A laboratory operator runs rows of small dispensing and inspection stations and repairs them itself. Each station needs a motorised two-axis linear stage that carries a light tool along the bench and up and down. Today the tools are set by hand, which is slow and varies between people.

The stage works indoors in dry air at 10 to 35 °C, on and off through one shift a day. The stop button cuts its supply, and the raised tool must then stay where it is. Drive electronics sit in the operator's cabinet. Position sensors may be added later, so there must be somewhere to screw them on.

The maker is a small milling shop. It can pay for one special tool at most, and its fitter has no time to shim or match parts one by one.

| Need | Target or limit |
|---|---|
| Travel, horizontal and vertical | 200 mm and 150 mm |
| Load, centred at the tool face | 2 kg |
| Working push along the horizontal axis | 10 N |
| Speed of each axis | 40 mm/s |
| Repeatability, approached from one side | 0.1 mm |
| Supply cut | load stays up |
| Supply | 24 V DC, 16 W |
| Length x width x height at any position, without leads | 335 x 35 x 320 mm |
| Mass | 1.5 kg |
| Bench | M3 threads in pairs 20 mm apart, rows 100 mm apart |
| Tool | four M3 screws on 20 x 15 mm |
| Repair | hex keys only |
| Volume | 400 a year |

# The design

**What has to move what**

The hard case is 2 kg hanging on the vertical axis with the supply cut. The second is the 10 N push with the tool at the top, where it has its longest lever on whatever carries the column.

I can put the horizontal axis on the lift, or the lift on the horizontal axis. In the first case the lift raises a whole axis as well, about 2.7 kg or 27 N, and the load at the end of a 200 mm arm twists its guide. In the second it raises only the tool and its slide, about 2.1 kg. I stand the lift on the horizontal carriage. Both axes can then be one module in two lengths, with the same carriage, end plates, nut and motor type.

The tool face looks toward the end without a motor, so at that end of travel the tool stands just beyond the base.

**Holding a load without current**

A belt is quick, but the load drops when the supply goes, so it would need a brake. A screw can lock itself. On a Tr8 thread with a lead of 2, the slope at the 7 mm pitch diameter is 2/(π x 7) = 0.09. A dry acetal nut on steel has a friction of 0.15 to 0.2, so it holds. A lead of 4 doubles the slope to 0.18, inside that friction band, and I can't rely on it.

The price is speed: 40 mm/s takes 1,200 rpm. A 28 mm square stepper holds 0.06 N m. If half of that is left at 1,200 rpm and the screw's efficiency is 0.3, thrust is 2π x 0.3 x 0.03/0.002 = 28 N. Stalled, it is 56 N.

Lifting 2 kg and the slide takes 20.4 N. I allow 1 N for drag and about 2 N for getting up to speed. That leaves a reserve of only 1.2, too little for a motor without feedback. At 20 mm/s I expect about 42 N, 1.8 times the need. So loads over 1 kg are lifted at 20 mm/s. The horizontal axis needs about 15 N, push included, and keeps its full speed.

I buy the motor with the lead screw as its shaft. A coupling would add length to both axes and a thrust bearing of its own. A full step of 1.8° moves the slide 0.01 mm.

**A guide inside 35 mm**

Two 6 mm rods held at their ends would fit the width. At mid-span of the long module, though, 13 N on each rod over 246 mm bends it by 13 x 246³/(48 x 200,000 x 64) = 0.3 mm. A size 12 profile rail screwed down every 25 mm has the base under it all the way.

With the tool at the top, the push acts 0.20 m above the lower screw and gives 2.0 N m. The load and column add about 0.7 N m. Spread over two thirds of the block's 21.7 mm steel body, 2.7 N m is a couple of about 190 N, against a rating of 2.84 kN.

**The base and its length**

The carriage, nut and stops use 54 mm of each base. Stroke plus 60 gives bases of 260 and 210 mm, with nearly 3 mm to spare at each end of the stroke.

The shop's one special tool is an extrusion die for a 30 mm wide section in 6063-T6, sawn to both lengths. The rail seat, end steps and holes are milled. Steel bases would add about 0.6 kg and break the mass limit. The lower base has six counterbored M3 holes on the bench's pattern. They lie beside the rail, so a key reaches them once the carriage is wound away.

**Lining up a screw without shims**

The rail seat sets the height of the block, carriage and nut. The end steps set the height of the plates that hold the screw. I expect these heights to scatter by 0.06 mm together. If every error fell the same way they would reach 0.12 mm. A nut with 0.05 mm backlash has only 0.09 mm of radial play on its 15° flanks, and an occasional module could run stiff. I order the nut with 0.08 mm, which gives 0.08/(2 x tan 15°) = 0.15 mm and takes up the worst sum. The price is 0.03 mm more when a place is approached from the other side.

Sideways, nothing needs to be tight. Each plate has a 3.3 mm slot over a 3 mm dowel and floats 0.15 mm each way, so the screw centres it before it is clamped.

The plates are 6061-T6, 7 mm thick. Each is milled with its bore and foot in one clamping, because that distance is the screw's height. At the far end the thread's crests sit in a flanged 8 x 12 bearing whose outer ring can slide 0.1 mm each way. They are a sliding fit in it, with 0.04 mm of clearance and no compound. A bonded bearing would have to be drawn off before the carriage could leave the screw, and hex keys can't do that. A warming of 25 K lengthens the base about 0.04 mm more than the screw, so the ring's slide covers 10 to 35 °C.

The carriage is milled from 6061-T6. A reamed 10.2 mm passage centres the nut, so the nut can be tightened on the bench. The tool's 20 x 15 pattern is also the guide block's, so I shift the tool holes 6.5 mm along to miss the block's screws.

**The corner between the axes**

The bracket is one milled piece: a 9 mm foot, a 7 mm tongue 30 mm high, and a rib behind it. The tongue stands as far back as the rib and the 36 mm foot allow, which brings the load to 32 mm from the carriage's middle. At the lower screw row, ignoring the rib, about 2.7 N m on a section modulus of 165 mm³ gives 16 MPa. That is low for 6061-T6.

Two pegs under the foot drop into the carriage's own counterbores. Two dowels in the tongue fit upright slots in the column, so they keep it straight while it stands on the foot.

**Leads, assembly and repair**

Each motor has four loose leads, stripped for the cabinet's terminals. The upper set must follow the whole traverse. There is no cable chain, so they can snag or break at the motor. The column still needs a lead clamp and a guided loop.

The fitter screws the rail to the base and builds carriage, nut, motor and plate as one drive. This is lowered on and screwed to the block from above and to the base from below. The bearing plate goes on last, and its bearing slides over the screw's tip. The bracket is fitted before the column, which covers its screws.

For repair the column comes off with four screws from behind. The lower module must leave the bench before its drive can come out. The bearing plate pulls off the screw with its bearing, and the carriage can then be wound off.

**Check against the brief**

- Travel: met, 205.8 and 155.8 mm between stops.
- Load of 2 kg: met for strength; the motor's reserve is to be tested.
- Push of 10 N: met on thrust, 28 N against about 15 N; the column's give at the top is to be tested.
- Speed: 40 mm/s by calculation on the horizontal axis, and on the lift up to 1 kg. Missed above 1 kg, where the lift runs at 20 mm/s. To keep the 1.8 reserve at full speed, the lift needs a longer motor with 42 x 0.002/(2π x 0.3) = 0.045 N m left at 1,200 rpm; its height, mass and power have to be worked out against the limits.
- Repeatability: to be tested. Approach from the other side adds the 0.08 mm backlash.
- Supply cut: holds by calculation; to be tested with vibration.
- Supply: not shown yet. Two motors at 0.6 A and 5.5 ohm a phase take 8 W, and the work at these loads about 4 W more. Losses in the drivers and the motors' iron have to be added to these 12 W and held against the 16.
- Size: met. Length is 302 mm with the column at its near stop, width 30 and height 289.
- Mass: met, estimated at 1.3 kg.
- Bench and tool patterns: met, with pairs 20 mm apart in rows 100 mm apart, and four M3 on 20 x 15 mm.
- Hex keys only: met. The tip bearing is a sliding fit on the screw and comes off with its plate. Wear of the crests in its ring is to be tested.
- Sensors: met, with M3 holes in the sides of bases and carriages. The bases' middle pair stands 10 mm off the middle, because there it would break into the lower base's mounting counterbores and have barely 2 mm of thread.
- Life of the dry nut: to be tested.
- Fitting without shims: open. The thread has 0.15 mm of play against a worst sum of height errors of 0.12 mm, but the screw's run-out and the motor plate's squareness must still be worked into that sum.
- Volume: not settled. One die serves both bases; milling time is not costed, and has to be worked out for 3,600 milled pieces a year.

Two more risks stay open. There are no limit switches, so a lost count ends against the end plates. There are no encoders, so lost steps go unseen. I have to ask the operator whether each axis should find its zero after a stop by a sensor or against an end plate.

The model that follows still has the short lift motor, and no lead clamp or guided loop. I won't release it until that is changed.

design.py (build123d, millimetres) builds the pieces and their assembly, and ends with product, the parts list, where each made piece names the folder of its shop programs. Its other words: bodies: what moves as one, the first standing still; joins: how the copies of a body hold; joints: a tree, each at 0 in the pose drawn; stops: copies that meet at the end of a range; couples: gears, screws, belts and cables; cables: drawn only; order: each copy with the way it comes from, and how far; show: about six seconds of the product at work; stands: false if it is held, hung or bolted down; mounted: what a wall, door or bench holds; carries: the load of its use; yearly: how many are made in a year; spec: the ratings, loads, sizes and flows of such a product; drives: what moves each axis; tools: tool points with their payload. Part 1 of 2:

FILE: design.py
"""Two-axis lead screw stage: a flat module of 200 stroke carries an upright module of 150 stroke.

In a module x runs across, y from the bearing end to the motor, and z up from the base's underside.
"""
import math

from build123d import *


# ---- Module
WIDTH = 30
LOWER_STROKE, UPRIGHT_STROKE = 200, 150
DEAD_LENGTH = 60  # a base is this much longer than its stroke
LOWER_LENGTH, UPRIGHT_LENGTH = LOWER_STROKE + DEAD_LENGTH, UPRIGHT_STROKE + DEAD_LENGTH
BODY_HEIGHT = 38  # underside to tool face
AXIS_HEIGHT = 28.5  # underside to lead screw
LOWER_AT, UPRIGHT_AT = 168, 97  # where the carriages' middles stand, from the bearing ends
EDGE = 0.3  # edge break and lead-in

# ---- Screws and their holes
M3, M3_PITCH, M3_CORE, M3_CLEAR, M3_SINK = 3, 0.5, 2.5, 3.4, 6
M3_HEAD, M3_HEAD_HIGH, LOW_HEAD_HIGH = 5.5, 3, 2  # ISO 4762 and DIN 7984
M25, M25_PITCH, M25_CLEAR, M25_SINK = 2.5, 0.45, 2.7, 4.7
M25_HEAD, M25_HEAD_HIGH = 4.5, 2.5  # ISO 4762
BUTTON_HEAD, BUTTON_HIGH, BUTTON_RIM, BUTTON_CROWN = 5.7, 1.65, 0.25, 2.4  # ISO 7380 M3
HEX_KEY, SMALL_HEX_KEY = 2.5, 2
THREAD_SPARE = 0.5  # full thread beyond a screw's tip
TAP_LEAD = 2.5 * M3_PITCH  # a tap of form C goes this much deeper than the full thread
RUN_OUT = 0.8  # a blind hole is drilled this much deeper than it is tapped
DRILL_POINT = 140
SHORT_SCREW, BUTTON_SCREW, NUT_SCREW, MOTOR_SCREW, TONGUE_SCREW, BLOCK_SCREW = 8, 5, 6, 6, 12, 16  # lengths

# ---- Guide: miniature profile rail, size 12, standard block
RAIL_WIDTH, RAIL_HEIGHT, RAIL_PITCH = 12, 8, 25
RAIL_HOLE, RAIL_SINK_DEEP = 3.5, 4.5
RAIL_SETBACK = 9  # from each end of the base
BLOCK_WIDTH, BLOCK_LENGTH, BLOCK_STEEL = 27, 34.7, 21.7
BLOCK_TOP, BLOCK_GAP = 13, 3  # above the rail's underside
BLOCK_HOLES_X, BLOCK_HOLES_Y, BLOCK_THREAD = 20, 15, 3.5
BLOCK_PLAY = 0.4  # round the rail
BLOCK_RELIEF = (12, 0.3)  # between the block's two lands
RETURN_CAP, WIPER, CAP_INSET, WIPER_PLAY = 5.5, 1, 0.3, 0.05
BALL, BALL_COUNT, BALL_HEIGHT, BALL_TURN = 2.38, 22, 5.6, 2.2  # one loop
RACE, BALL_WAY = 2.42, 2.6  # loaded and return tracks
KEEPER, KEEPER_X, KEEPER_LEG, KEEPER_SLOT = 0.3, 4.6, 4, (3.4, 0.6)  # ball retaining wire
END_SCREW, END_SCREW_LENGTH, END_SCREW_HEAD, END_SCREW_PROUD = 1.6, 8, (3.2, 1), 0.5
END_SCREW_PITCH, END_SCREW_CLEAR, END_SCREW_SPAN, END_SCREW_HEIGHT = 0.35, 1.8, 15, 10.3

# ---- Base profile
LIP_WIDTH, LIP_TOP, FLOOR, RAIL_SEAT, STEP = 1, 11, 9, 8, 6
UNDER_GROOVE, GROOVE_DEEP = 11, 0.5
SEAT_WIDTH = RAIL_WIDTH + 0.1
ROW_SPAN = 20  # across the two rows of holes beside the rail
LOWER_MOUNTS, UPRIGHT_MOUNTS = (-100, 0, 100), (-50, 50)  # counterbored, from the middle
MOUNT_SINK_DEEP = 4.5
UPRIGHT_TAPPED = (25, 45, 75, 95)  # each side of the middle
SENSOR_HEIGHT, SENSOR_THREAD = 6.5, 4  # side holes for limit sensors
SENSOR_FROM_END, SENSOR_OFF_MIDDLE = 13.5, 10  # the middle pair stands clear of the lower base's counterbores
FOOT_SCREW_FROM_END, FOOT_SINK_DEEP = 4, 3.2  # the end plates' screws from below
DOWEL, DOWEL_LENGTH, DOWEL_DEEP = 3, 6, 4.2  # ISO 2338 m6
DOWEL_HOLE, DOWEL_DRILL, REAMER_ROOM = 2.98, 2.8, 0.5  # 0.02 of press

# ---- End plates
PLATE, PLATE_CORNER = 7, 1.5
MOTOR_PLATE_HEIGHT = 43
BEARING_PLATE_HEIGHT = BODY_HEIGHT - 0.5  # a tool that overhangs the carriage passes over it
PLATE_FOOT = STEP - AXIS_HEIGHT  # from the screw's axis
PLATE_FLOAT = 0.15  # each way across the base, so that the lead screw centres the plate
SLOT_WIDTH, SLOT_DEEP, SLOT_REACH = DOWEL + 2 * PLATE_FLOAT, 2, PLATE / 2 + 0.3  # takes the dowel
SCREW_PASSAGE = 10
TIP_BORE, TIP_OUTER, TIP_WIDE, TIP_FLANGE, TIP_FLANGE_WIDE = 8, 12, 3.5, 13.6, 0.8  # bearing MF128ZZ
TIP_BALL = 1.2
TIP_FLOAT = 0.1  # the outer ring slides so far each way, between its recess and two screw heads
TIP_RECESS, TIP_RECESS_DEEP = TIP_FLANGE + 0.2, TIP_FLANGE_WIDE + 2 * TIP_FLOAT
TIP_SCREW_SPAN = 18

# ---- Carriage and nut
CARRIAGE_LENGTH = 36
CARRIAGE_SEAT = RAIL_SEAT + BLOCK_TOP
CARRIAGE_HEIGHT, CARRIAGE_AXIS = BODY_HEIGHT - CARRIAGE_SEAT, AXIS_HEIGHT - CARRIAGE_SEAT  # above the block
SKIRT, SKIRT_SPAN = 2.5, BLOCK_WIDTH + 0.1
TOOL_GROOVE = 12
BLOCK_SINK_DEEP = 4
TOOL_HOLE_SHIFT, TOOL_THREAD = -6.5, 6  # the tool holes repeat the block's pattern
FLAG_HOLE_Y, FLAG_HOLE_Z = -14.5, 4  # side holes for a sensor flag
CARRIAGE_PASSAGE = 10.2  # reamed H7 for the barrel of a T8 nut, which it centres
NUT_BARREL, NUT_LENGTH = CARRIAGE_PASSAGE - 0.03, 15
NUT_FLANGE, NUT_CORNER, NUT_THICK = (23, 13), 5.5, 2.5
NUT_BOSS = 1  # the barrel stands out of the flange, between the screws' heads
NUT_HOLES = (15, 6)
NUT_POCKET_DEEP, NUT_POCKET_PLAY = 2, 0.2
NUT_LEAD_IN = 0.5

# ---- Bracket
FOOT, TONGUE, TONGUE_HEIGHT, TONGUE_CHAMFER = 9, 7, 30, 1
TONGUE_FACE = 6  # from the carriage's middle
RIB, RIB_FILLET = 5, 4.5  # behind the tongue
TONGUE_ROWS = (10, 25)  # the tongue's screws and dowels above the foot
FOOT_GRIP = 3  # under the heads of the foot's screws
PEG, PEG_HIGH = M3_SINK - 0.06, 0.9  # two under the foot, in opposite counterbores of the carriage
TONGUE_DOWEL_DEEP = 3.6
BACK_SLOT = (DOWEL + 1, DOWEL + 0.05)  # in the upright base, for the tongue's dowels; long, so that it stands on the foot

# ---- Lead screw Tr8 x 2, right-handed, one start
SCREW, LEAD, SCREW_ROOT, ROOT_WIDTH, FLANK = 8, 2, 5.5, 0.6, 15
CREST = SCREW - 0.04  # a sliding fit in the tip bearing's inner ring, which comes off with its plate
NUT_CORE, NUT_ROOT, BACKLASH = 6, 8.5, 0.08  # 0.15 of radial play each way
NUT_ROOT_WIDTH = ROOT_WIDTH + BACKLASH
SCREW_SETBACK, SCREW_CHAMFER = 1, 1  # its tip, inside the bearing plate
SHAFT, SHAFT_END, COLLAR = 5, 1, (6.8, 0.5)  # the end that is the rotor's shaft

# ---- Motor: NEMA 11 face; z = 0 is the flange, the leads leave at -y
MOTOR, CAP, STACK = 28, 7, 18
MOTOR_LENGTH = 2 * CAP + STACK
MOTOR_HOLES, PILOT, PILOT_HIGH = 23, 22, 2  # NEMA 11
MOTOR_THREAD = 2.5  # NEMA 11: depth of the four M2.5 holes, down to the tie screws' tips
PILOT_SEAT, PILOT_SEAT_DEEP = PILOT + 0.05, PILOT_HIGH + 0.3
CAP_CORNER, STACK_CORNER, CAP_EDGE = 2, 2.6, 0.4
FRONT_HOLE, REAR_HOLE = 9, 8.5
TIE_NOTCH, TIE_NOTCH_DEEP, TIE_HEAD = 5.6, 2, (4.2, 1.8)
FRONT_FLOOR, REAR_FLOOR, CAP_ROOM, SPIGOT = 3, 1.5, 24.4, 0.5
BEARING_OUTER, BEARING_WIDE, BEARING_BALL, BEARING_BALLS = 13, 4, 2, 8  # bearing 695ZZ
SHIELD, SHIELD_GAP, RACE_PLAY = 0.15, 0.1, 0.02
WAVE_OUTER, WAVE_INNER, WAVE_SHEET, WAVE_HIGH, SHIM = 12.6, 10, 0.2, 0.8, 0.2  # free height 1.18: 15 N at 860 MPa
THRUST_WASHER = (12.9, 0.5)  # between the rear bearing and the wave washer; picked by thickness to set the end float
THRUST_STOP, END_FLOAT = 9.7, 0.02  # a collar in the rear cap, which takes all thrust over the preload
POLES, POLE_TEETH, ROTOR_TEETH = 8, 6, 50  # 200 steps a turn
YOKE, POLE, SHOE, STATOR_BORE, SHOE_GAP = 24, 2.8, 18.4, 16, 0.9
TOOTH_GAP, TOOTH_DEEP = 0.55, 0.4
CUP_BORE = SHAFT - 0.02  # pressed on
ROTOR, CUP, CUP_GAP, MAGNET, SPACER = 15.8, 7.2, 0.6, (13, 2), (7, 1.5)
LINER, SADDLE, RIM, CHEEK, COIL_BUILD = 0.3, 0.4, 3, 6.4, 1.9  # insulator and coil
LINK_WIRE, LINK_RADII = 0.3, (10.1, 11)  # phases A and B
FILM, FILM_HOLE, BOARD, BOARD_THICK = 0.1, 17, (10, 3.6), 0.8
PAD, PAD_PITCH = (1.2, 2.8, 0.1), 1.6
GUIDE_WIDTH, GUIDE_HOLE, GUIDE_FLANGE = 8, 1.3, (12, 5, 0.8)  # where the leads leave the rear cap
LABEL, LABEL_CORNER, LABEL_THICK = (20, 30), 2, 0.1

# ---- Leads
LEAD_WIRE, STRIPPED, STRIPPED_LENGTH = 1.2, 0.5, 7
LEAD_COLOURS = ("#b01c28", "black", "#2f8a3c", "#26305e")  # red B+, black A-, green A+, blue B-
STRAND_PITCH, PASSES = 1.25, 5  # a lead passes five times through its tie
LOOP_RADIUS, LOOP_STEP, LOOP_FAN = 9, 1, 10  # how a hank's loops nest and spread
TWIST_WIRE, TWIST_BORE, TWIST_TURNS, TWIST_TAIL = 1.4, 7.6, 2, 11  # the twist tie round a hank

# ---- Worked out
STACK_MIDDLE, STACK_REAR = -CAP - STACK / 2, -CAP - STACK
TIE_LENGTH = MOTOR_LENGTH - TIE_NOTCH_DEEP - MOTOR_THREAD
MOTOR_GRIP = MOTOR_SCREW - (MOTOR_THREAD - THREAD_SPARE)  # plate under the motor screws' heads
LINER_DEEP = STACK / 2 - 0.5
CHEEK_AT = SHOE / 2 + 0.05  # the insulator's inner cheeks stand just behind the pole shoes
BOARD_AT = STACK_REAR - RIM - FILM
PAD_AT = BOARD_AT - BOARD_THICK
LEADS_AT = PAD_AT - PAD[2] - LEAD_WIRE / 2
BOARD_Y = (BOARD[1] - YOKE) / 2
PAD_X = [(k - 1.5) * PAD_PITCH for k in range(4)]
PHASES = list(zip(LINK_RADII, PAD_X[2:]))
ROTOR_END = CUP_GAP / 2 + CUP
TIP_BEARING = (TIP_BORE, TIP_OUTER, TIP_WIDE, TIP_BALL)
MOTOR_BEARING = (SHAFT, BEARING_OUTER, BEARING_WIDE, BEARING_BALL)
END_SCREW_SEAT = BLOCK_LENGTH / 2 + END_SCREW_PROUD - END_SCREW_HEAD[1]
END_SCREW_FLOOR = END_SCREW_SEAT - END_SCREW_LENGTH - 2 * END_SCREW_PITCH
LOOP_X = RAIL_WIDTH / 2 + BALL_TURN
TONGUE_BACK, TONGUE_TOP, HEEL = TONGUE_FACE + TONGUE, FOOT + TONGUE_HEIGHT, CARRIAGE_LENGTH / 2
RIB_TOP = TONGUE_TOP - TONGUE_CHAMFER
NUT_SEAT = CARRIAGE_LENGTH / 2 - NUT_POCKET_DEEP
FOOT_THREAD = SHORT_SCREW - (STEP - FOOT_SINK_DEEP) + THREAD_SPARE  # lengths of full thread in the blind holes
NUT_THREAD = NUT_SCREW - NUT_THICK + THREAD_SPARE
TONGUE_THREAD = TONGUE_SCREW - TONGUE + THREAD_SPARE
TIP_FACE = PLATE - TIP_FLOAT
NEAR_STOP = PLATE + BUTTON_HIGH + CARRIAGE_LENGTH / 2  # carriage's middle, from the bearing end
FAR_STOP = PLATE + LOW_HEAD_HIGH + NUT_THICK + NUT_SEAT  # and from the motor end
UPRIGHT_BACK, UPRIGHT_FOOT = LOWER_AT + TONGUE_FACE, BODY_HEIGHT + FOOT

ON_FLOOR = (Align.CENTER, Align.CENTER, Align.MIN)
HANGING = (Align.CENTER, Align.CENTER, Align.MAX)


# ---------------------------------------------------------------- Hole patterns

def pair(span):
    return (-span / 2, span / 2)


def grid(across, along, shift=0):
    return [(x, y + shift) for y in pair(along) for x in pair(across)]


def rows(span, places):
    return [(x, y) for y in places for x in pair(span)]


def rail_holes(length):
    count = int((length - 2 * RAIL_SETBACK) // RAIL_PITCH) + 1
    return [length / 2 + (k - (count - 1) / 2) * RAIL_PITCH for k in range(count)]


def plate_seats(length):
    return (PLATE / 2, length - PLATE / 2)


def foot_screws(length):
    return rows(ROW_SPAN, (FOOT_SCREW_FROM_END, length - FOOT_SCREW_FROM_END))


def sensor_holes(length):
    return (SENSOR_FROM_END, length / 2 + SENSOR_OFF_MIDDLE, length - SENSOR_FROM_END)


LOWER_MOUNT_HOLES = rows(ROW_SPAN, [LOWER_LENGTH / 2 + y for y in LOWER_MOUNTS])
UPRIGHT_MOUNT_HOLES = rows(ROW_SPAN, [UPRIGHT_LENGTH / 2 + y for y in UPRIGHT_MOUNTS])
UPRIGHT_TAPPED_HOLES = rows(ROW_SPAN, sorted(UPRIGHT_LENGTH / 2 + side * y for y in UPRIGHT_TAPPED for side in (-1, 1)))
UPRIGHT_BLIND_HOLES = rows(ROW_SPAN, TONGUE_ROWS[1:])
BLOCK_HOLES = grid(BLOCK_HOLES_X, BLOCK_HOLES_Y)
TOOL_HOLES = grid(BLOCK_HOLES_X, BLOCK_HOLES_Y, TOOL_HOLE_SHIFT)
TONGUE_HOLES = rows(ROW_SPAN, [FOOT + z for z in TONGUE_ROWS])
TONGUE_DOWELS = [(0, TONGUE_FACE, FOOT + z) for z in TONGUE_ROWS]
PEGS = [BLOCK_HOLES[0], BLOCK_HOLES[-1]]
MOTOR_SCREWS = grid(MOTOR_HOLES, MOTOR_HOLES)
NUT_SCREWS = grid(*NUT_HOLES)
END_SCREWS = [(x, END_SCREW_HEIGHT) for x in pair(END_SCREW_SPAN)]

BASE_HALF = [(UNDER_GROOVE / 2, GROOVE_DEEP), (UNDER_GROOVE / 2, 0), (WIDTH / 2, 0), (WIDTH / 2, LIP_TOP),
             (WIDTH / 2 - LIP_WIDTH, LIP_TOP), (WIDTH / 2 - LIP_WIDTH, FLOOR)]
BASE_SECTION = BASE_HALF + [(-x, z) for x, z in reversed(BASE_HALF)]


def point_of(drill):
    return drill / 2 / math.tan(math.radians(DRILL_POINT / 2))


def blind_m3(thread):
    """The room of a blind M3 hole, from z = 0 down: countersink, full thread, the tap's lead, run-out and the drill's point."""
    tapped = thread + TAP_LEAD
    drilled = tapped + RUN_OUT
    with BuildPart(mode=Mode.PRIVATE) as hole:
        with BuildSketch(Plane.XZ):
            Polygon((0, 0), (0, -drilled - point_of(M3_CORE)), (M3_CORE / 2, -drilled), (M3_CORE / 2, -tapped),
                    (M3 / 2, -tapped), (M3 / 2, -EDGE), (M3 / 2 + EDGE, 0), align=None)
        revolve(axis=Axis.Z)
    return hole.part


def dowel_hole(deep):
    """The room of a reamed hole for a pressed dowel, from z = 0 down; the dowel stops where the reaming ends."""
    drilled = deep + REAMER_ROOM
    with BuildPart(mode=Mode.PRIVATE) as hole:
        with BuildSketch(Plane.XZ):
            Polygon((0, 0), (0, -drilled), (DOWEL_DRILL / 2, -drilled), (DOWEL_DRILL / 2, -deep),
                    (DOWEL_HOLE / 2, -deep), (DOWEL_HOLE / 2, -EDGE), (DOWEL_HOLE / 2 + EDGE, 0), align=None)
        revolve(axis=Axis.Z)
    return hole.part


def thread_groove(root, mouth, width):
    """One turn of a trapezoidal groove, from its root to beyond its mouth (diameters); `width` is the root's."""
    half = width / 2 + abs(mouth - root) / 2 * math.tan(math.radians(FLANK))
    with BuildPart(mode=Mode.PRIVATE) as groove:
        with BuildLine() as turn:
            Helix(LEAD, LEAD, SCREW / 2)
        with BuildSketch(Plane.XZ):
            Polygon((root / 2, -width / 2), (mouth / 2, -half), (mouth / 2, half), (root / 2, width / 2), align=None)
        sweep(path=turn.line, is_frenet=True)
    return groove.part


def facing(at, normal):
    return Location(Plane(origin=at, z_dir=normal))


# ---------------------------------------------------------------- Made pieces

def base(length, mounts, tapped=(), blind=(), slots=()):
    with BuildPart() as bar:
        with BuildSketch(Plane.XZ):
            Polygon(*BASE_SECTION, align=None)
        extrude(amount=-length)
        with Locations((0, length / 2, RAIL_SEAT)):  # seat for a size 12 rail
            Box(SEAT_WIDTH, length, FLOOR, align=ON_FLOOR, mode=Mode.SUBTRACT)
        with Locations(*[(0, y, STEP) for y in plate_seats(length)]):  # steps for the end plates
            Box(WIDTH, PLATE, LIP_TOP, align=ON_FLOOR, mode=Mode.SUBTRACT)
            add(dowel_hole(DOWEL_DEEP), mode=Mode.SUBTRACT)
        with Locations(*[facing((x, y, 0), (0, 0, -1)) for x, y in foot_screws(length)]):
            CounterBoreHole(M3_CLEAR / 2, M3_SINK / 2, FOOT_SINK_DEEP)
        with Locations(*[(0, y, RAIL_SEAT) for y in rail_holes(length)]):
            Hole(M3 / 2)
        for x, y in tapped:
            with Locations((x, y, FLOOR)):
                CounterSinkHole(M3 / 2, M3 / 2 + EDGE, counter_sink_angle=90)
        with Locations(*[(x, y, FLOOR) for x, y in mounts]):
            CounterBoreHole(M3_CLEAR / 2, M3_SINK / 2, MOUNT_SINK_DEEP)
        with Locations(*[facing((x, y, SENSOR_HEIGHT), (x, 0, 0)) for x, y in rows(WIDTH, sensor_holes(length))]):
            add(blind_m3(SENSOR_THREAD), mode=Mode.SUBTRACT)
        for x, y in blind:
            with Locations(facing((x, y, 0), (0, 0, -1))):
                add(blind_m3(TONGUE_THREAD), mode=Mode.SUBTRACT)
        for y in slots:
            with BuildSketch(Plane.XY.offset(GROOVE_DEEP)):
                with Locations((0, y)):
                    SlotOverall(*BACK_SLOT, rotation=90)
            extrude(amount=SLOT_DEEP, mode=Mode.SUBTRACT)
            chamfer(bar.edges(Select.LAST).group_by(Axis.Z)[0], EDGE)
    return bar.part


def make_lower_base():
    return base(LOWER_LENGTH, LOWER_MOUNT_HOLES)


def make_upright_base():
    return base(UPRIGHT_LENGTH, UPRIGHT_MOUNT_HOLES, UPRIGHT_TAPPED_HOLES, UPRIGHT_BLIND_HOLES, TONGUE_ROWS)


def end_plate(height):
    """The blank of both end plates: the screw's axis is z, the outer face lies on z = 0, the foot is at -y."""
    with BuildPart(mode=Mode.PRIVATE) as plate:
        with BuildSketch() as outline:
            with Locations((0, PLATE_FOOT)):
                Rectangle(WIDTH, height - STEP, align=(Align.CENTER, Align.MIN))
            fillet(outline.vertices().group_by(Axis.Y)[-1], PLATE_CORNER)
        extrude(amount=PLATE)
        rims = plate.edges().group_by(Axis.Z)
        chamfer([e for e in rims[0] + rims[-1] if e.center().Y > PLATE_FOOT + EDGE], EDGE)
        with BuildSketch(Plane.XZ.offset(-PLATE_FOOT)):  # dowel slot with a flared mouth
            with Locations((0, PLATE)):
                SlotCenterToCenter(2 * SLOT_REACH, SLOT_WIDTH, rotation=90)
                RegularPolygon(SLOT_WIDTH / 2 + EDGE, 4)
        extrude(amount=-SLOT_DEEP, mode=Mode.SUBTRACT)
        with Locations(*[facing((x, PLATE_FOOT, FOOT_SCREW_FROM_END), (0, -1, 0)) for x in pair(ROW_SPAN)]):
            add(blind_m3(FOOT_THREAD), mode=Mode.SUBTRACT)
    return plate.part


def make_motor_plate():
    with BuildPart() as plate:
        add(end_plate(MOTOR_PLATE_HEIGHT))
        with Locations(facing((0, 0, 0), (0, 0, -1))):  # NEMA 11 face: pilot 22, four M2.5 on a square of 23
            Hole(PILOT_SEAT / 2, PILOT_SEAT_DEEP)
        chamfer(plate.faces().sort_by(Axis.Z)[0].inner_wires()[0].edges(), EDGE)
        with Locations((0, 0, PLATE)):
            CounterSinkHole(SCREW_PASSAGE / 2, SCREW_PASSAGE / 2 + EDGE, counter_sink_angle=90)
            with Locations(*MOTOR_SCREWS):
                CounterBoreHole(M25_CLEAR / 2, M25_SINK / 2, PLATE - MOTOR_GRIP)
    return plate.part


def make_bearing_plate():
    with BuildPart() as plate:
        add(end_plate(BEARING_PLATE_HEIGHT))
        with Locations((0, 0, PLATE)):  # H7 seat and flange recess for bearing MF128ZZ
            CounterBoreHole(TIP_OUTER / 2, TIP_RECESS / 2, TIP_RECESS_DEEP)
        with Locations(*[facing((x, 0, 0), (0, 0, -1)) for x in pair(TIP_SCREW_SPAN)]):
            CounterSinkHole(M3 / 2, M3 / 2 + EDGE, counter_sink_angle=90)
        mouths = [e for e in plate.edges().filter_by(GeomType.CIRCLE) if abs(e.radius - TIP_OUTER / 2) < 0.01]
        chamfer(mouths, EDGE)
    return plate.part


def make_carriage():
    """Its seat on the guide block lies on z = 0; the nut goes in at +y."""
    nut_end = Plane(origin=(0, CARRIAGE_LENGTH / 2, CARRIAGE_AXIS), x_dir=(1, 0, 0), z_dir=(0, 1, 0))
    with BuildPart() as carriage:
        with Locations((0, 0, -SKIRT)):
            Box(WIDTH, CARRIAGE_LENGTH, SKIRT + CARRIAGE_HEIGHT, align=ON_FLOOR)
        Box(SKIRT_SPAN, CARRIAGE_LENGTH, SKIRT, align=HANGING, mode=Mode.SUBTRACT)  # straddles a size 12 block
        chamfer(carriage.edges().filter_by(Axis.Y).group_by(Axis.Z)[0].sort_by(Axis.X)[1:3], EDGE)
        with Locations((0, 0, CARRIAGE_HEIGHT)):
            Box(TOOL_GROOVE, CARRIAGE_LENGTH, GROOVE_DEEP, align=HANGING, mode=Mode.SUBTRACT)
            with Locations(*BLOCK_HOLES):
                Hole(M3_CLEAR / 2)
                CounterSinkHole(M3_SINK / 2, M3_SINK / 2 + EDGE, BLOCK_SINK_DEEP, 90)  # H8: they also take the bracket's pegs
            with Locations(*TOOL_HOLES):
                add(blind_m3(TOOL_THREAD), mode=Mode.SUBTRACT)
        with Locations(nut_end.offset(-NUT_POCKET_DEEP)):
            CounterSinkHole(CARRIAGE_PASSAGE / 2, CARRIAGE_PASSAGE / 2 + EDGE, counter_sink_angle=90)
            with Locations(*NUT_SCREWS):
                add(blind_m3(NUT_THREAD), mode=Mode.SUBTRACT)
        with BuildSketch(nut_end):
            RectangleRounded(*[side + 2 * NUT_POCKET_PLAY for side in NUT_FLANGE], NUT_CORNER + NUT_POCKET_PLAY)
        extrude(amount=-NUT_POCKET_DEEP, mode=Mode.SUBTRACT)
        chamfer(carriage.faces().sort_by(Axis.Y)[-1].inner_wires()[0].edges(), EDGE)
        with Locations(*[facing((x, FLAG_HOLE_Y, FLAG_HOLE_Z), (x, 0, 0)) for x in pair(WIDTH)]):
            add(blind_m3(SENSOR_THREAD), mode=Mode.SUBTRACT)
    return carriage.part


def make_bracket():
    """Its foot lies on z = 0, over the carriage's middle."""
    with BuildPart() as bracket:
        Box(WIDTH, CARRIAGE_LENGTH, FOOT, align=ON_FLOOR)
        with BuildSketch(Plane.XY.offset(FOOT)) as tongue:  # tongue and rib
            with Locations((0, TONGUE_FACE)):
                Rectangle(WIDTH, TONGUE, align=(Align.CENTER, Align.MIN))
                Rectangle(RIB, HEEL - TONGUE_FACE, align=(Align.CENTER, Align.MIN))
            fillet(tongue.vertices().group_by(Axis.Y)[1].sort_by(Axis.X)[1:3], RIB_FILLET)
        extrude(amount=TONGUE_HEIGHT)
        with BuildSketch(Plane.YZ):  # the rib's slope and the tongue's chamfer
            Polygon((HEEL, FOOT), (HEEL, TONGUE_TOP), (TONGUE_BACK - TONGUE_CHAMFER, TONGUE_TOP), (TONGUE_BACK, RIB_TOP), align=None)
        extrude(amount=WIDTH / 2, both=True, mode=Mode.SUBTRACT)
        with Locations(*PEGS):
            Cylinder(PEG / 2, PEG_HIGH, align=HANGING)
        with Locations(*[facing(at, (0, -1, 0)) for at in TONGUE_DOWELS]):
            add(dowel_hole(TONGUE_DOWEL_DEEP), mode=Mode.SUBTRACT)
        with Locations(*[(x, y, FOOT) for x, y in TOOL_HOLES]):
            CounterBoreHole(M3_CLEAR / 2, M3_SINK / 2, FOOT - FOOT_GRIP)
        with Locations(*[facing((x, TONGUE_BACK, z), (0, 1, 0)) for x, z in TONGUE_HOLES]):
            Hole(M3_CLEAR / 2, TONGUE)
    return bracket.part


# ---------------------------------------------------------------- Bought: ball guide

def rail(length):
    """For a base of that length; its underside lies on z = 0."""
    with BuildPart() as bar:
        with BuildSketch(Plane.XZ.offset(-RAIL_SETBACK)) as section:
            Rectangle(RAIL_WIDTH, RAIL_HEIGHT, align=(Align.CENTER, Align.MIN))
            chamfer(section.vertices(), EDGE)
            with Locations(*[(x, BALL_HEIGHT) for x in pair(RAIL_WIDTH)]):
                Circle(RACE / 2, mode=Mode.SUBTRACT)
                Rectangle(*KEEPER_SLOT, mode=Mode.SUBTRACT)
        extrude(amount=2 * RAIL_SETBACK - length)
        with Locations(*[(0, y, RAIL_HEIGHT) for y in rail_holes(length)]):
            CounterBoreHole(RAIL_HOLE / 2, M3_SINK / 2, RAIL_SINK_DEEP)
    return bar.part


def make_lower_rail():
    return rail(LOWER_LENGTH)


def make_upright_rail():
    return rail(UPRIGHT_LENGTH)


def block_section(inset, play):
    with BuildSketch(mode=Mode.PRIVATE) as section:
        with Locations((0, BLOCK_GAP)):
            Rectangle(BLOCK_WIDTH - 2 * inset, BLOCK_TOP - BLOCK_GAP - inset, align=(Align.CENTER, Align.MIN))
        chamfer(section.vertices(), EDGE)
        Rectangle(RAIL_WIDTH + 2 * play, 2 * (RAIL_HEIGHT + play), mode=Mode.SUBTRACT)
    return section.sketch


def make_block_body():
    with BuildPart() as body:
        with BuildSketch(Plane.XZ):
            add(block_section(0, BLOCK_PLAY))
            with Locations((0, BLOCK_TOP)):
                Rectangle(*BLOCK_RELIEF, align=(Align.CENTER, Align.MAX), mode=Mode.SUBTRACT)
            with Locations((0, BALL_HEIGHT)):
                with GridLocations(RAIL_WIDTH, 0, 2, 1):
                    Circle(RACE / 2, mode=Mode.SUBTRACT)
                with GridLocations(2 * (LOOP_X + BALL_TURN), 0, 2, 1):
                    Circle(BALL_WAY / 2, mode=Mode.SUBTRACT)
        extrude(amount=BLOCK_STEEL / 2, both=True)
        with Locations(*[(x, y, BLOCK_TOP) for x, y in BLOCK_HOLES]):
            Hole(M3 / 2, BLOCK_THREAD)
        with Locations(*[facing((x, y, z), (0, y, 0)) for x, z in END_SCREWS for y in pair(2 * END_SCREW_SEAT)]):
            Hole(END_SCREW / 2, END_SCREW_SEAT - END_SCREW_FLOOR)
    return body.part


def make_return_cap():
    """The cap at the block's -y end."""
    with BuildPart() as cap:
        with BuildSketch(Plane.XZ.offset(BLOCK_STEEL / 2)):
            add(block_section(CAP_INSET, BLOCK_PLAY))
            with Locations(*END_SCREWS):
                Circle(END_SCREW_CLEAR / 2, mode=Mode.SUBTRACT)
        extrude(amount=RETURN_CAP)
        with Locations(*[(x, -BLOCK_STEEL / 2, BALL_HEIGHT) for x in pair(2 * LOOP_X)]):
            Torus(BALL_TURN, BALL_WAY / 2, mode=Mode.SUBTRACT)
        with Locations((0, -BLOCK_STEEL / 2 - RETURN_CAP, BALL_HEIGHT)):  # notches for the retaining wires
            Box(2 * (KEEPER_X + KEEPER_LEG), 2 * KEEPER, KEEPER, mode=Mode.SUBTRACT)
    return cap.part


def make_wiper():
    with BuildPart() as wiper:
        with BuildSketch(Plane.XZ.offset(BLOCK_STEEL / 2 + RETURN_CAP)):
            add(block_section(CAP_INSET, WIPER_PLAY))
            with Locations(*[(x, BALL_HEIGHT) for x in pair(RAIL_WIDTH)]):  # lips in the ball tracks
                Circle(RACE / 2 - WIPER_PLAY)
        extrude(amount=WIPER)
        with Locations(*[facing((x, -BLOCK_LENGTH / 2, z), (0, -1, 0)) for x, z in END_SCREWS]):
            CounterBoreHole(END_SCREW_CLEAR / 2, END_SCREW_HEAD[0] / 2, BLOCK_LENGTH / 2 - END_SCREW_SEAT)
    return wiper.part


def make_ball_loop():
    with BuildSketch(mode=Mode.PRIVATE) as loop:
        SlotCenterToCenter(BLOCK_STEEL, 2 * BALL_TURN, rotation=90)
    track = loop.wire()
    with BuildPart() as balls:
        with Locations(*[track @ (k / BALL_COUNT) + (LOOP_X, 0, BALL_HEIGHT) for k in range(BALL_COUNT)]):
            Sphere(BALL / 2)
    return balls.part


def make_retaining_wire():
    end, leg = BLOCK_STEEL / 2 + RETURN_CAP - KEEPER / 2, KEEPER_X + KEEPER_LEG
    with BuildPart() as wire:
        with BuildLine(Plane.XY.offset(BALL_HEIGHT)) as path:
            FilletPolyline((leg, -end), (KEEPER_X, -end), (KEEPER_X, end), (leg, end), radius=2 * KEEPER)
        with BuildSketch(Plane(origin=(leg, -end, BALL_HEIGHT), z_dir=(-1, 0, 0))):
            Circle(KEEPER / 2)
        sweep(path=path.line)
    return wire.part


# ---------------------------------------------------------------- Bought: lead screw stepper motor and its nut

def lead_screw(length):
    """For a base of that length. The thread runs out through the tip, whose crests are a sliding fit in the tip bearing."""
    tip, rear = length - SCREW_SETBACK, SHAFT_END - MOTOR_LENGTH
    shoulder = COLLAR[1] - FRONT_FLOOR
    with BuildPart() as screw:
        with BuildSketch(Plane.YZ):
            Polygon((0, rear), (SHAFT / 2 - EDGE, rear), (SHAFT / 2, rear + EDGE), (SHAFT / 2, -FRONT_FLOOR),
                    (COLLAR[0] / 2, -FRONT_FLOOR), (COLLAR[0] / 2, shoulder), (CREST / 2, shoulder),
                    (CREST / 2, tip - SCREW_CHAMFER), (CREST / 2 - SCREW_CHAMFER, tip), (0, tip), align=None)
        revolve(axis=Axis.Z)
        with Locations(*[(0, 0, k * LEAD) for k in range(int(tip / LEAD) + 1)]):
            add(thread_groove(SCREW_ROOT, SCREW + EDGE, ROOT_WIDTH), mode=Mode.SUBTRACT)
    return screw.part


def make_lower_lead_screw():
    return lead_screw(LOWER_LENGTH)


def make_upright_lead_screw():
    return lead_screw(UPRIGHT_LENGTH)


def make_nut():
    """The flange stands on z = 0; the thread is Tr8 x 2."""
    top = NUT_THICK + NUT_BOSS
    bottom = top - NUT_LENGTH
    with BuildPart() as nut:
        with Locations((0, 0, top)):
            Cylinder(NUT_BARREL / 2, NUT_LENGTH, align=HANGING)
        chamfer(nut.edges().filter_by(GeomType.CIRCLE), EDGE)
        with BuildSketch():
            RectangleRounded(*NUT_FLANGE, NUT_CORNER)
            with Locations(*NUT_SCREWS):
                Circle(M3_CLEAR / 2, mode=Mode.SUBTRACT)
        extrude(amount=NUT_THICK)
        with Locations(facing((0, 0, top), (0, 0, 1)), facing((0, 0, bottom), (0, 0, -1))):  # entry chamfers of the thread
            CounterSinkHole(NUT_CORE / 2, NUT_CORE / 2 + NUT_LEAD_IN, counter_sink_angle=90)
        with Locations(*[(0, 0, (k - 0.5) * LEAD) for k in range(math.floor(bottom / LEAD), math.ceil(top / LEAD) + 1)]):
            add(thread_groove(NUT_ROOT, NUT_CORE - EDGE, NUT_ROOT_WIDTH), mode=Mode.SUBTRACT)
    return nut.part


def motor_outline(corner, hole):
    with BuildSketch(mode=Mode.PRIVATE) as outline:
        Rectangle(MOTOR, MOTOR)
        chamfer(outline.vertices(), corner)
        with Locations(*MOTOR_SCREWS):
            Circle(hole / 2, mode=Mode.SUBTRACT)
    return outline.sketch


def octagon(flats, mode=Mode.ADD):
    return RegularPolygon(flats / 2, POLES, major_radius=False, rotation=180 / POLES, mode=mode)


def motor_cap(hole, floor, opening):
    """Outer face on z = 0, open toward -z; the bearing's hub enters the stator's bore as a spigot."""
    with BuildPart(mode=Mode.PRIVATE) as cap:
        with BuildSketch():
            add(motor_outline(CAP_CORNER, hole))
        extrude(amount=-CAP)
        chamfer(cap.faces().sort_by(Axis.Z)[-1].outer_wire().edges(), CAP_EDGE)
        with BuildSketch(Plane.XY.offset(-floor)):
            octagon(CAP_ROOM)
        extrude(amount=-CAP, mode=Mode.SUBTRACT)
        with Locations((0, 0, -floor)):
            Cylinder(STATOR_BORE / 2, CAP + SPIGOT - floor, align=HANGING)
        with Locations(facing((0, 0, -CAP - SPIGOT), (0, 0, -1))):
            CounterSinkHole(BEARING_OUTER / 2, BEARING_OUTER / 2 + EDGE, CAP + SPIGOT - floor, 90)
        CounterSinkHole(opening / 2, opening / 2 + EDGE, counter_sink_angle=90)
    return cap.part


def make_front_cap():
    with BuildPart() as cap:
        add(motor_cap(M25, FRONT_FLOOR, FRONT_HOLE))
        with BuildSketch():
            Circle(PILOT / 2)
            Circle(FRONT_HOLE / 2 + EDGE, mode=Mode.SUBTRACT)
        extrude(amount=PILOT_HIGH)
        chamfer(cap.edges().group_by(Axis.Z)[-1], EDGE)
    return cap.part


def make_rear_cap():
    with BuildPart() as cap:
        add(motor_cap(M25_CLEAR, REAR_FLOOR, REAR_HOLE))
        with BuildSketch():  # corner notches for the tie screws' heads
            with GridLocations(MOTOR_HOLES + TIE_NOTCH, MOTOR_HOLES + TIE_NOTCH, 2, 2):
                RectangleRounded(2 * TIE_NOTCH, 2 * TIE_NOTCH, TIE_NOTCH / 2)
        extrude(amount=-TIE_NOTCH_DEEP, mode=Mode.SUBTRACT)
        with Locations((0, -MOTOR / 2, -REAR_FLOOR)):  # window for the lead guide
            Box(GUIDE_WIDTH, MOTOR - CAP_ROOM, CAP, align=HANGING, mode=Mode.SUBTRACT)
        with BuildSketch(Plane.XY.offset(-REAR_FLOOR)):  # thrust stop, inside the wave washer
            Circle(THRUST_STOP / 2)
            Circle(REAR_HOLE / 2, mode=Mode.SUBTRACT)
        extrude(amount=END_FLOAT - SHIM - WAVE_HIGH)
    return cap.part


def make_stator_stack():
    pitch = 360 / ROTOR_TEETH
    with BuildPart() as stack:
        with BuildSketch():
            add(motor_outline(STACK_CORNER, M25_CLEAR))
            octagon(YOKE, Mode.SUBTRACT)
            Circle(SHOE / 2)
            with PolarLocations(0, POLES // 2, angular_range=180):
                Rectangle(YOKE + LINER, POLE)
            Circle(STATOR_BORE / 2, mode=Mode.SUBTRACT)
            with PolarLocations(SHOE / 2, POLES, 180 / POLES):
                Rectangle(SHOE - STATOR_BORE + LINER, SHOE_GAP, mode=Mode.SUBTRACT)
            for k in range(POLE_TEETH - 1):
                with PolarLocations(STATOR_BORE / 2, POLES, (k + 1 - POLE_TEETH / 2) * pitch):
                    Rectangle(2 * TOOTH_DEEP, TOOTH_GAP, mode=Mode.SUBTRACT)
        extrude(amount=STACK / 2, both=True)
    return stack.part


def make_insulator():
    """Lies on the stack's end at z = 0 and lines the slots nearly to their middle."""
    left = (Align.MIN, Align.CENTER)
    with BuildPart() as insulator:
        with BuildSketch(Plane.XY.offset(-LINER_DEEP)):
            octagon(YOKE)
            octagon(YOKE - 2 * LINER, Mode.SUBTRACT)
            with PolarLocations(CHEEK_AT, POLES):
                Rectangle(LINER, CHEEK, align=left)
        extrude(amount=LINER_DEEP + RIM)
        with BuildSketch(Plane.XY.offset(-LINER_DEEP)):
            with PolarLocations(CHEEK_AT, POLES):
                Rectangle(YOKE / 2 - CHEEK_AT, POLE + 2 * LINER, align=left)
        extrude(amount=LINER_DEEP + SADDLE)
        with BuildSketch():
            with PolarLocations(0, POLES // 2, angular_range=180):
                Rectangle(MOTOR, POLE)
        extrude(amount=-STACK / 2, mode=Mode.SUBTRACT)
    return insulator.part


def make_coil():
    """Round the pole at +x."""
    window = (POLE + 2 * LINER, STACK + 2 * SADDLE)
    with BuildPart() as coil:
        with BuildSketch(Plane.YZ.offset(CHEEK_AT + LINER)):
            RectangleRounded(*[side + 2 * COIL_BUILD for side in window], COIL_BUILD)
            Rectangle(*window, mode=Mode.SUBTRACT)
        extrude(amount=YOKE / 2 - CHEEK_AT - 2 * LINER)
    return coil.part


def phase_link(radius, pad):
    """The wire that joins a phase's four coils in series, with its two tails through the joint board."""
    level, y = STACK_REAR - SADDLE - COIL_BUILD - LINK_WIRE / 2, -math.sqrt(radius ** 2 - pad ** 2)
    with BuildPart() as link:
        with BuildLine(Plane.XY.offset(level)) as path:
            ThreePointArc((pad, y), (0, radius), (-pad, y))
        with BuildSketch(Plane(origin=path.line @ 0, z_dir=path.line % 0)):
            Rectangle(LINK_WIRE, LINK_WIRE)
        sweep(path=path.line)
        with Locations(*[(x, y, level) for x in pair(2 * pad)]):
            Cylinder(LINK_WIRE / 3, level - PAD_AT, align=HANGING)
    return link.part


def make_phase_a_link():
    return phase_link(*PHASES[0])


def make_phase_b_link():
    return phase_link(*PHASES[1])


def tail_holes():
    with Locations(*[(x, -math.sqrt(radius ** 2 - pad ** 2)) for radius, pad in PHASES for x in pair(2 * pad)]):
        Circle(LINK_WIRE / 2, mode=Mode.SUBTRACT)


def make_film_ring():
    with BuildPart() as ring:
        with BuildSketch(Plane.XY.offset(BOARD_AT)):
            octagon(YOKE)
            Circle(FILM_HOLE / 2, mode=Mode.SUBTRACT)
            tail_holes()
        extrude(amount=FILM)
    return ring.part


def make_joint_board():
    with BuildPart() as board:
        with BuildSketch(Plane.XY.offset(PAD_AT)):
            with Locations((0, BOARD_Y)):
                RectangleRounded(*BOARD, EDGE)
            tail_holes()
        extrude(amount=BOARD_THICK)
    return board.part


def make_solder_pad():
    with BuildPart() as pad:
        with BuildSketch():
            SlotOverall(PAD[1], PAD[0], rotation=90)
        extrude(amount=-PAD[2])
    return pad.part


def make_lead_guide():
    with BuildPart() as guide:
        with Locations((0, -MOTOR / 2, STACK_REAR)):
            Box(GUIDE_WIDTH, (MOTOR - CAP_ROOM) / 2, CAP - REAR_FLOOR, align=(Align.CENTER, Align.MIN, Align.MAX))
        with BuildSketch(Plane.XZ.offset(MOTOR / 2)):
            with Locations((0, CAP_EDGE - MOTOR_LENGTH)):
                RectangleRounded(*GUIDE_FLANGE[:2], EDGE, align=(Align.CENTER, Align.MIN))
        extrude(amount=GUIDE_FLANGE[2])
        with Locations(*[facing((x, -MOTOR / 2, LEADS_AT), (0, -1, 0)) for x in PAD_X]):
            Hole(GUIDE_HOLE / 2)
    return guide.part


def make_rotor_cup():
    """Its face toward the magnet lies on z = 0."""
    with BuildPart() as cup:
        with BuildSketch():
            Circle(ROTOR / 2)
            with PolarLocations(ROTOR / 2, ROTOR_TEETH):
                Rectangle(2 * TOOTH_DEEP, TOOTH_GAP, mode=Mode.SUBTRACT)
            Circle(CUP_BORE / 2, mode=Mode.SUBTRACT)
        extrude(amount=CUP)
        Cylinder(MAGNET[0] / 2, (MAGNET[1] - CUP_GAP) / 2, align=ON_FLOOR, mode=Mode.SUBTRACT)
    return cup.part


def ring(outer, bore, wide):
    with BuildPart() as part:
        with BuildSketch():
            Circle(outer / 2)
            Circle(bore / 2, mode=Mode.SUBTRACT)
        extrude(amount=wide)
    return part.part


def make_rotor_magnet():
    return ring(MAGNET[0], SHAFT, MAGNET[1])


def make_rotor_spacer():
    return ring(SPACER[0], SHAFT, SPACER[1])


def make_shim():
    return ring(WAVE_OUTER, WAVE_INNER, SHIM)


def make_thrust_washer():
    return ring(THRUST_WASHER[0], REAR_HOLE, THRUST_WASHER[1])


def make_wave_washer():
    wave = (WAVE_HIGH - WAVE_SHEET) / 2
    turns = [math.radians(a) for a in range(0, 360, 10)]
    rims = [Edge.make_spline([(d / 2 * math.cos(a), d / 2 * math.sin(a), wave + wave * math.cos(3 * a)) for a in turns], periodic=True)
            for d in (WAVE_INNER, WAVE_OUTER)]
    with BuildPart() as washer:
        extrude(Face.make_surface_from_curves(*rims), amount=WAVE_SHEET, dir=(0, 0, 1))
    return washer.part


def inner_ring(bore, outer, wide, ball):
    pitch = (bore + outer) / 4
    with BuildPart() as part:
        with BuildSketch(Plane.XZ) as section:
            with Locations((bore / 2, 0)):
                Rectangle(pitch - ball / 3 - bore / 2, wide, align=(Align.MIN, Align.MIN))
            chamfer(section.vertices().group_by(Axis.X)[0], EDGE / 2)
            with Locations((pitch, wide / 2)):
                Circle(ball / 2 + RACE_PLAY, mode=Mode.SUBTRACT)
        revolve(axis=Axis.Z)
    return part.part


def outer_ring(bore, outer, wide, ball, flange=None):
    """With its two shields, which lie just under its faces."""
    pitch = (bore + outer) / 4
    land, lip = pitch + ball / 3, pitch - ball / 3 + SHIELD_GAP
    with BuildPart() as part:
        with BuildSketch(Plane.XZ) as section:
            with Locations((land, 0)):
                Rectangle(outer / 2 - land, wide, align=(Align.MIN, Align.MIN))
            if flange:
                with Locations((land, wide)):
                    Rectangle(flange[0] / 2 - land, flange[1], align=(Align.MIN, Align.MAX))
            rims = section.vertices().group_by(Axis.Y)
            chamfer([rims[0].sort_by(Axis.X)[-1], rims[-1].sort_by(Axis.X)[-1]], EDGE / 2)
            with Locations((lip, 1.5 * SHIELD), (lip, wide - 1.5 * SHIELD)):
                Rectangle(land - lip, SHIELD, align=(Align.MIN, Align.CENTER))
            with Locations((pitch, wide / 2)):
                Circle(ball / 2 + RACE_PLAY, mode=Mode.SUBTRACT)
        revolve(axis=Axis.Z)
    return part.part


def make_motor_bearing_outer():
    return outer_ring(*MOTOR_BEARING)


def make_motor_bearing_inner():
    return inner_ring(*MOTOR_BEARING)


def make_motor_bearing_balls():
    with BuildPart() as balls:
        with Locations((0, 0, BEARING_WIDE / 2)):
            with PolarLocations((SHAFT + BEARING_OUTER) / 4, BEARING_BALLS):
                Sphere(BEARING_BALL / 2)
    return balls.part


def make_tip_bearing_outer():
    return outer_ring(*TIP_BEARING, (TIP_FLANGE, TIP_FLANGE_WIDE))


def make_tip_bearing_inner():
    return inner_ring(*TIP_BEARING)


def make_tip_bearing_balls():
    with BuildPart() as row:
        with Locations((0, 0, TIP_WIDE / 2)):
            Torus((TIP_BORE + TIP_OUTER) / 4, TIP_BALL / 2)
    return row.part


def make_label():
    with BuildPart() as label:
        with BuildSketch():
            RectangleRounded(*LABEL, LABEL_CORNER)
        extrude(amount=LABEL_THICK)
    return label.part


# ---------------------------------------------------------------- Bought: screws and pins

def socket_screw(d, length, head, high, key):
    with BuildPart() as screw:
        Cylinder(head / 2, high, align=ON_FLOOR)
        chamfer(screw.edges().sort_by(Axis.Z)[-1], d / 12)
        Cylinder(d / 2, length, align=HANGING)
        chamfer(screw.edges().sort_by(Axis.Z)[0], d / 8)
        with BuildSketch(Plane.XY.offset(high)):
            RegularPolygon(key / 2, 6, major_radius=False)
        extrude(amount=-0.55 * high, mode=Mode.SUBTRACT)
    return screw.part


def m3_socket_screw(length):
    return socket_screw(M3, length, M3_HEAD, M3_HEAD_HIGH, HEX_KEY)


def make_screw_m3x8():
    return m3_socket_screw(SHORT_SCREW)


def make_screw_m3x12():
    return m3_socket_screw(TONGUE_SCREW)


def make_screw_m3x16():
    return m3_socket_screw(BLOCK_SCREW)


def make_nut_screw():
    return socket_screw(M3, NUT_SCREW, M3_HEAD, LOW_HEAD_HIGH, SMALL_HEX_KEY)


def make_motor_screw():
    return socket_screw(M25, MOTOR_SCREW, M25_HEAD, M25_HEAD_HIGH, SMALL_HEX_KEY)


def make_button_screw():
    rim, crown = (BUTTON_HEAD / 2, BUTTON_RIM), (BUTTON_CROWN / 2, BUTTON_HIGH)
    with BuildPart() as screw:
        with BuildSketch(Plane.XZ):
            with BuildLine():
                Polyline(crown, (0, BUTTON_HIGH), (0, -BUTTON_SCREW), (M3_CORE / 2, -BUTTON_SCREW),
                         (M3 / 2, EDGE - BUTTON_SCREW), (M3 / 2, 0), (BUTTON_HEAD / 2, 0), rim)
                RadiusArc(rim, crown, -BUTTON_HEAD / 2)
            make_face()
        revolve(axis=Axis.Z)
        with BuildSketch(Plane.XY.offset(BUTTON_HIGH)):
            RegularPolygon(SMALL_HEX_KEY / 2, 6, major_radius=False)
        extrude(amount=-SMALL_HEX_KEY / 2, mode=Mode.SUBTRACT)
    return screw.part


def cross_screw(d, length, head, high):
    with BuildPart() as screw:
        Cylinder(head / 2, high, align=ON_FLOOR)
        fillet(screw.edges().sort_by(Axis.Z)[-1], high / 2)
        Cylinder(d / 2, length, align=HANGING)
        with BuildSketch(Plane.XY.offset(high)):
            with PolarLocations(0, 2, angular_range=180):
                Rectangle(head / 2, d / 5)
        extrude(amount=-0.6 * high, mode=Mode.SUBTRACT)
    return screw.part


def make_tie_screw():
    return cross_screw(M25, TIE_LENGTH, *TIE_HEAD)


def make_end_screw():
    return cross_screw(END_SCREW, END_SCREW_LENGTH, *END_SCREW_HEAD)


def make_dowel():
    with BuildPart() as pin:
        Cylinder(DOWEL / 2, DOWEL_LENGTH, align=ON_FLOOR)
        chamfer(pin.edges().filter_by(GeomType.CIRCLE), EDGE)
    return pin.part


# ---------------------------------------------------------------- Places

class Module:
    """Where the pieces of one module stand. The lower module's copies are numbered first."""

    def __init__(self, frame, length, at):
        self.frame, self.length, self.at = frame, length, at
        self.rail = frame * Pos(0, 0, RAIL_SEAT)
        self.block = frame * Pos(0, at, RAIL_SEAT)
        self.block_ends = (self.block, self.block * Rot(0, 0, 180))
        self.carriage = frame * Pos(0, at, CARRIAGE_SEAT)
        self.nut = frame * Location((0, at + NUT_SEAT, AXIS_HEIGHT), (-90, 0, 0))
        self.tip = frame * Location((0, 0, AXIS_HEIGHT), (90, 180, 0))
        self.motor = frame * Location((0, length, AXIS_HEIGHT), (90, 0, 0))
        self.screw = self.motor * Rot(0, 0, (at + NUT_SEAT - length) * 360 / LEAD % 360)  # turned to suit its nut
        self.rear = self.motor * Location((0, 0, -MOTOR_LENGTH), (0, 180, 0))
        self.stack = self.motor * Pos(0, 0, STACK_MIDDLE)
        self.stack_ends = (self.stack, self.stack * Rot(0, 180, 0))
        self.cups = (self.stack, self.stack * Rot(0, 180, 180 / ROTOR_TEETH))
        self.along, self.up = self.way((0, 1, 0)), self.way((0, 0, 1))

    def way(self, direction):
        return (self.frame * Pos(*direction)).position - self.frame.position


LOWER = Module(Location(), LOWER_LENGTH, LOWER_AT)
UPRIGHT = Module(Location((0, UPRIGHT_BACK, UPRIGHT_FOOT), (90, 0, 0)), UPRIGHT_LENGTH, UPRIGHT_AT)
MODULES = (LOWER, UPRIGHT)
BRACKET = Pos(0, LOWER_AT, BODY_HEIGHT)

# A hank's z runs through its tie toward the stripped ends, and its loops spread along x.
LOWER_HANK = Plane(origin=(41, 316, 5.5), x_dir=(0, 1, 0.2), z_dir=(1, 0, 0)).location
UPRIGHT_HANK = Plane(origin=(24, 237, 276), x_dir=(-0.6, -0.8, 0.4), z_dir=(-0.2, -0.35, -1)).location
LOWER_LOOPS, UPRIGHT_LOOPS = (38, 31), (33, 38)  # their lengths beyond and before the tie
LOWER_TAIL, UPRIGHT_TAIL = (8, -4, 39), (-16, 0, 31)  # where the insulation ends, in the hank
LOWER_ARCH = [((5, 296, 4), (0.8, 1, 0)), ((21, 309, 8), (1, 0.5, 0))]  # the leads' way from motor to tie

UPRIGHT_ARCH = [((3, 195, 294), (0.2, 1, 0.1)), ((14, 225, 290), (0.5, 1, -0.6))]


def leads(body, module, arch, hank, loops, tail):
    """A motor's four leads, from their pads through the guide and the hank to their stripped ends, and the hank's tie."""
    def spot(place, at, way):
        return [body, (place * Pos(*at)).position, (place * Pos(*way)).position - place.position]

    cables = []
    for k, colour in enumerate(LEAD_COLOURS):
        layer = (k - 1.5) * STRAND_PITCH
        path = [spot(module.motor, (PAD_X[k], y, LEADS_AT), (0, -1, 0)) for y in (BOARD_Y, -MOTOR / 2 - GUIDE_FLANGE[2])]
        path += [[body, Vector(at) + (layer, 0, layer), way] for at, way in arch]
        for n in range(PASSES):
            side = (-1) ** n
            path.append(spot(hank, (-side * ((n + 1) // 2) * STRAND_PITCH, layer, 0), (0, 0, side)))
            if n < PASSES - 1:
                fan = hank * Rot(0, 0, (k - 1.5) * LOOP_FAN * (1 if n < 2 else -1))
                inward = (k + n) % 4 + 2 * (n < 2)
                radius, reach = LOOP_RADIUS - inward * LOOP_STEP, loops[n % 2] - 2 * inward * LOOP_STEP
                path += [spot(fan, (-side * radius, layer, side * (reach - radius)), (0, 0, side)),
                         spot(fan, (0, layer, side * reach), (side, 0, 0)),
                         spot(fan, (side * radius, layer, side * (reach - radius)), (0, 0, -side))]
        end = Vector(tail) + (2 * layer, 0, 0)
        bare = spot(hank, end, (end.X, 0, end.Z))
        tip = [body, bare[1] + bare[2].normalized() * STRIPPED_LENGTH, bare[2]]
        cables += [{"d": LEAD_WIRE, "finish": f"{colour} plastic", "through": [*path, bare]},
                   {"d": STRIPPED, "finish": "tin", "through": [bare, tip]}]
    radius, rise = (TWIST_BORE + TWIST_WIRE) / 2, TWIST_TURNS * TWIST_WIRE / 2
    tie = [spot(hank * Rot(0, 0, 90 * k), (radius, 0, k * TWIST_WIRE / 4 - rise), (0, 1, 0)) for k in range(4 * TWIST_TURNS + 1)]
    tie += [spot(hank, (radius, TWIST_TAIL, 2 * rise), (0, 1, 1)), spot(hank, (radius, TWIST_TAIL, 2 * rise + TWIST_TAIL), (0, 0, 1))]
    return [*cables, {"d": TWIST_WIRE, "finish": "black plastic", "through": tie}]


if __name__ == "__main__":
    m3x8, m3x12, m3x16, nut_screw = make_screw_m3x8(), make_screw_m3x12(), make_screw_m3x16(), make_nut_screw()
    motor_screw, button_screw, tie_screw, end_screw = make_motor_screw(), make_button_screw(), make_tie_screw(), make_end_screw()
    motor_plate, bearing_plate, carriage, nut, dowel = make_motor_plate(), make_bearing_plate(), make_carriage(), make_nut(), make_dowel()
    block_body, return_cap, wiper, ball_loop, retaining_wire = make_block_body(), make_return_cap(), make_wiper(), make_ball_loop(), make_retaining_wire()
    front_cap, rear_cap, stator_stack, insulator, coil = make_front_cap(), make_rear_cap(), make_stator_stack(), make_insulator(), make_coil()
    link_a, link_b, film_ring, joint_board, solder_pad = make_phase_a_link(), make_phase_b_link(), make_film_ring(), make_joint_board(), make_solder_pad()
    rotor_cup, rotor_magnet, rotor_spacer, shim, wave_washer = make_rotor_cup(), make_rotor_magnet(), make_rotor_spacer(), make_shim(), make_wave_washer()
    motor_outer, motor_inner, tip_outer, tip_inner = make_motor_bearing_outer(), make_motor_bearing_inner(), make_tip_bearing_outer(), make_tip_bearing_inner()
    motor_balls, tip_balls = make_motor_bearing_balls(), make_tip_bearing_balls()
    thrust_washer, lead_guide, label = make_thrust_washer(), make_lead_guide(), make_label()
    assembly = Compound(children=[
        LOWER.frame * make_lower_base(),  # Lower base-1
        UPRIGHT.frame * make_upright_base(),  # Upright base-1
        BRACKET * make_bracket(),  # Bracket-1
        *[m.motor * motor_plate for m in MODULES],  # Motor plate
        *[m.tip * bearing_plate for m in MODULES],  # Bearing plate
        *[m.carriage * carriage for m in MODULES],  # Carriage
        *[m.nut * nut for m in MODULES],  # Nut
        *[m.tip * Pos(0, 0, TIP_FACE - TIP_WIDE) * tip_outer for m in MODULES],  # Tip bearing outer ring
        *[m.tip * Pos(0, 0, TIP_FACE - TIP_WIDE) * tip_inner for m in MODULES],  # Tip bearing inner ring
        *[m.tip * Pos(0, 0, TIP_FACE - TIP_WIDE) * tip_balls for m in MODULES],  # Tip bearing balls
        LOWER.rail * make_lower_rail(),  # Lower rail-1
        UPRIGHT.rail * make_upright_rail(),  # Upright rail-1
        *[m.block * block_body for m in MODULES],  # Block body
        *[end * return_cap for m in MODULES for end in m.block_ends],  # Return cap
        *[end * wiper for m in MODULES for end in m.block_ends],  # Wiper
        *[end * ball_loop for m in MODULES for end in m.block_ends],  # Ball loop
        *[end * retaining_wire for m in MODULES for end in m.block_ends],  # Retaining wire
        *[end * Location((x, -END_SCREW_SEAT, z), (90, 0, 0)) * end_screw for m in MODULES for end in m.block_ends for x, z in END_SCREWS],  # Wiper screw
        LOWER.screw * make_lower_lead_screw(),  # Lower lead screw-1
        UPRIGHT.screw * make_upright_lead_screw(),  # Upright lead screw-1
        *[m.motor * front_cap for m in MODULES],  # Motor front cap
        *[m.rear * rear_cap for m in MODULES],  # Motor rear cap
        *[m.stack * stator_stack for m in MODULES],  # Stator stack
        *[end * Pos(0, 0, STACK / 2) * insulator for m in MODULES for end in m.stack_ends],  # Insulator
        *[m.stack * Rot(0, 0, k * 360 / POLES) * coil for m in MODULES for k in range(POLES)],  # Coil
        *[m.motor * link_a for m in MODULES],  # Phase A link
        *[m.motor * link_b for m in MODULES],  # Phase B link
        *[m.motor * film_ring for m in MODULES],  # Film ring
        *[m.motor * joint_board for m in MODULES],  # Joint board
        *[m.motor * Pos(x, BOARD_Y, PAD_AT) * solder_pad for m in MODULES for x in PAD_X],  # Solder pad
        *[m.motor * lead_guide for m in MODULES],  # Lead guide
        *[cup * Pos(0, 0, CUP_GAP / 2) * rotor_cup for m in MODULES for cup in m.cups],  # Rotor cup
        *[m.stack * Pos(0, 0, -MAGNET[1] / 2) * rotor_magnet for m in MODULES],  # Rotor magnet
        *[end * Pos(0, 0, ROTOR_END) * rotor_spacer for m in MODULES for end in m.stack_ends],  # Rotor spacer
        *[end * Pos(0, 0, ROTOR_END + SPACER[1]) * motor_outer for m in MODULES for end in m.stack_ends],  # Motor bearing outer ring
        *[end * Pos(0, 0, ROTOR_END + SPACER[1]) * motor_inner for m in MODULES for end in m.stack_ends],  # Motor bearing inner ring
        *[end * Pos(0, 0, ROTOR_END + SPACER[1]) * motor_balls for m in MODULES for end in m.stack_ends],  # Motor bearing balls
        *[m.rear * Pos(0, 0, -REAR_FLOOR - SHIM) * shim for m in MODULES],  # Shim
        *[m.rear * Pos(0, 0, -REAR_FLOOR - SHIM - WAVE_HIGH) * wave_washer for m in MODULES],  # Wave washer
        *[m.rear * Pos(0, 0, -REAR_FLOOR - SHIM - WAVE_HIGH - THRUST_WASHER[1]) * thrust_washer for m in MODULES],  # Thrust washer
        *[m.rear * Pos(x, y, -TIE_NOTCH_DEEP) * tie_screw for m in MODULES for x, y in MOTOR_SCREWS],  # Tie screw
        *[m.motor * Location((0, MOTOR / 2, -CAP_EDGE - LABEL[1] / 2), (-90, 0, 0)) * label for m in MODULES],  # Label
        *[m.frame * Pos(0, y, STEP - DOWEL_DEEP) * dowel for m in MODULES for y in plate_seats(m.length)],  # Dowel
        *[BRACKET * facing(at, (0, -1, 0)) * Pos(0, 0, -TONGUE_DOWEL_DEEP) * dowel for at in TONGUE_DOWELS],  # Tongue dowel
        *[m.rail * Pos(0, y, RAIL_HEIGHT - RAIL_SINK_DEEP) * m3x8 for m in MODULES for y in rail_holes(m.length)],  # Rail screw
        *[m.frame * Location((x, y, FOOT_SINK_DEEP), (180, 0, 0)) * m3x8 for m in MODULES for x, y in foot_screws(m.length)],  # Plate screw
        *[m.tip * Pos(x, 0, PLATE) * button_screw for m in MODULES for x in pair(TIP_SCREW_SPAN)],  # Bearing screw
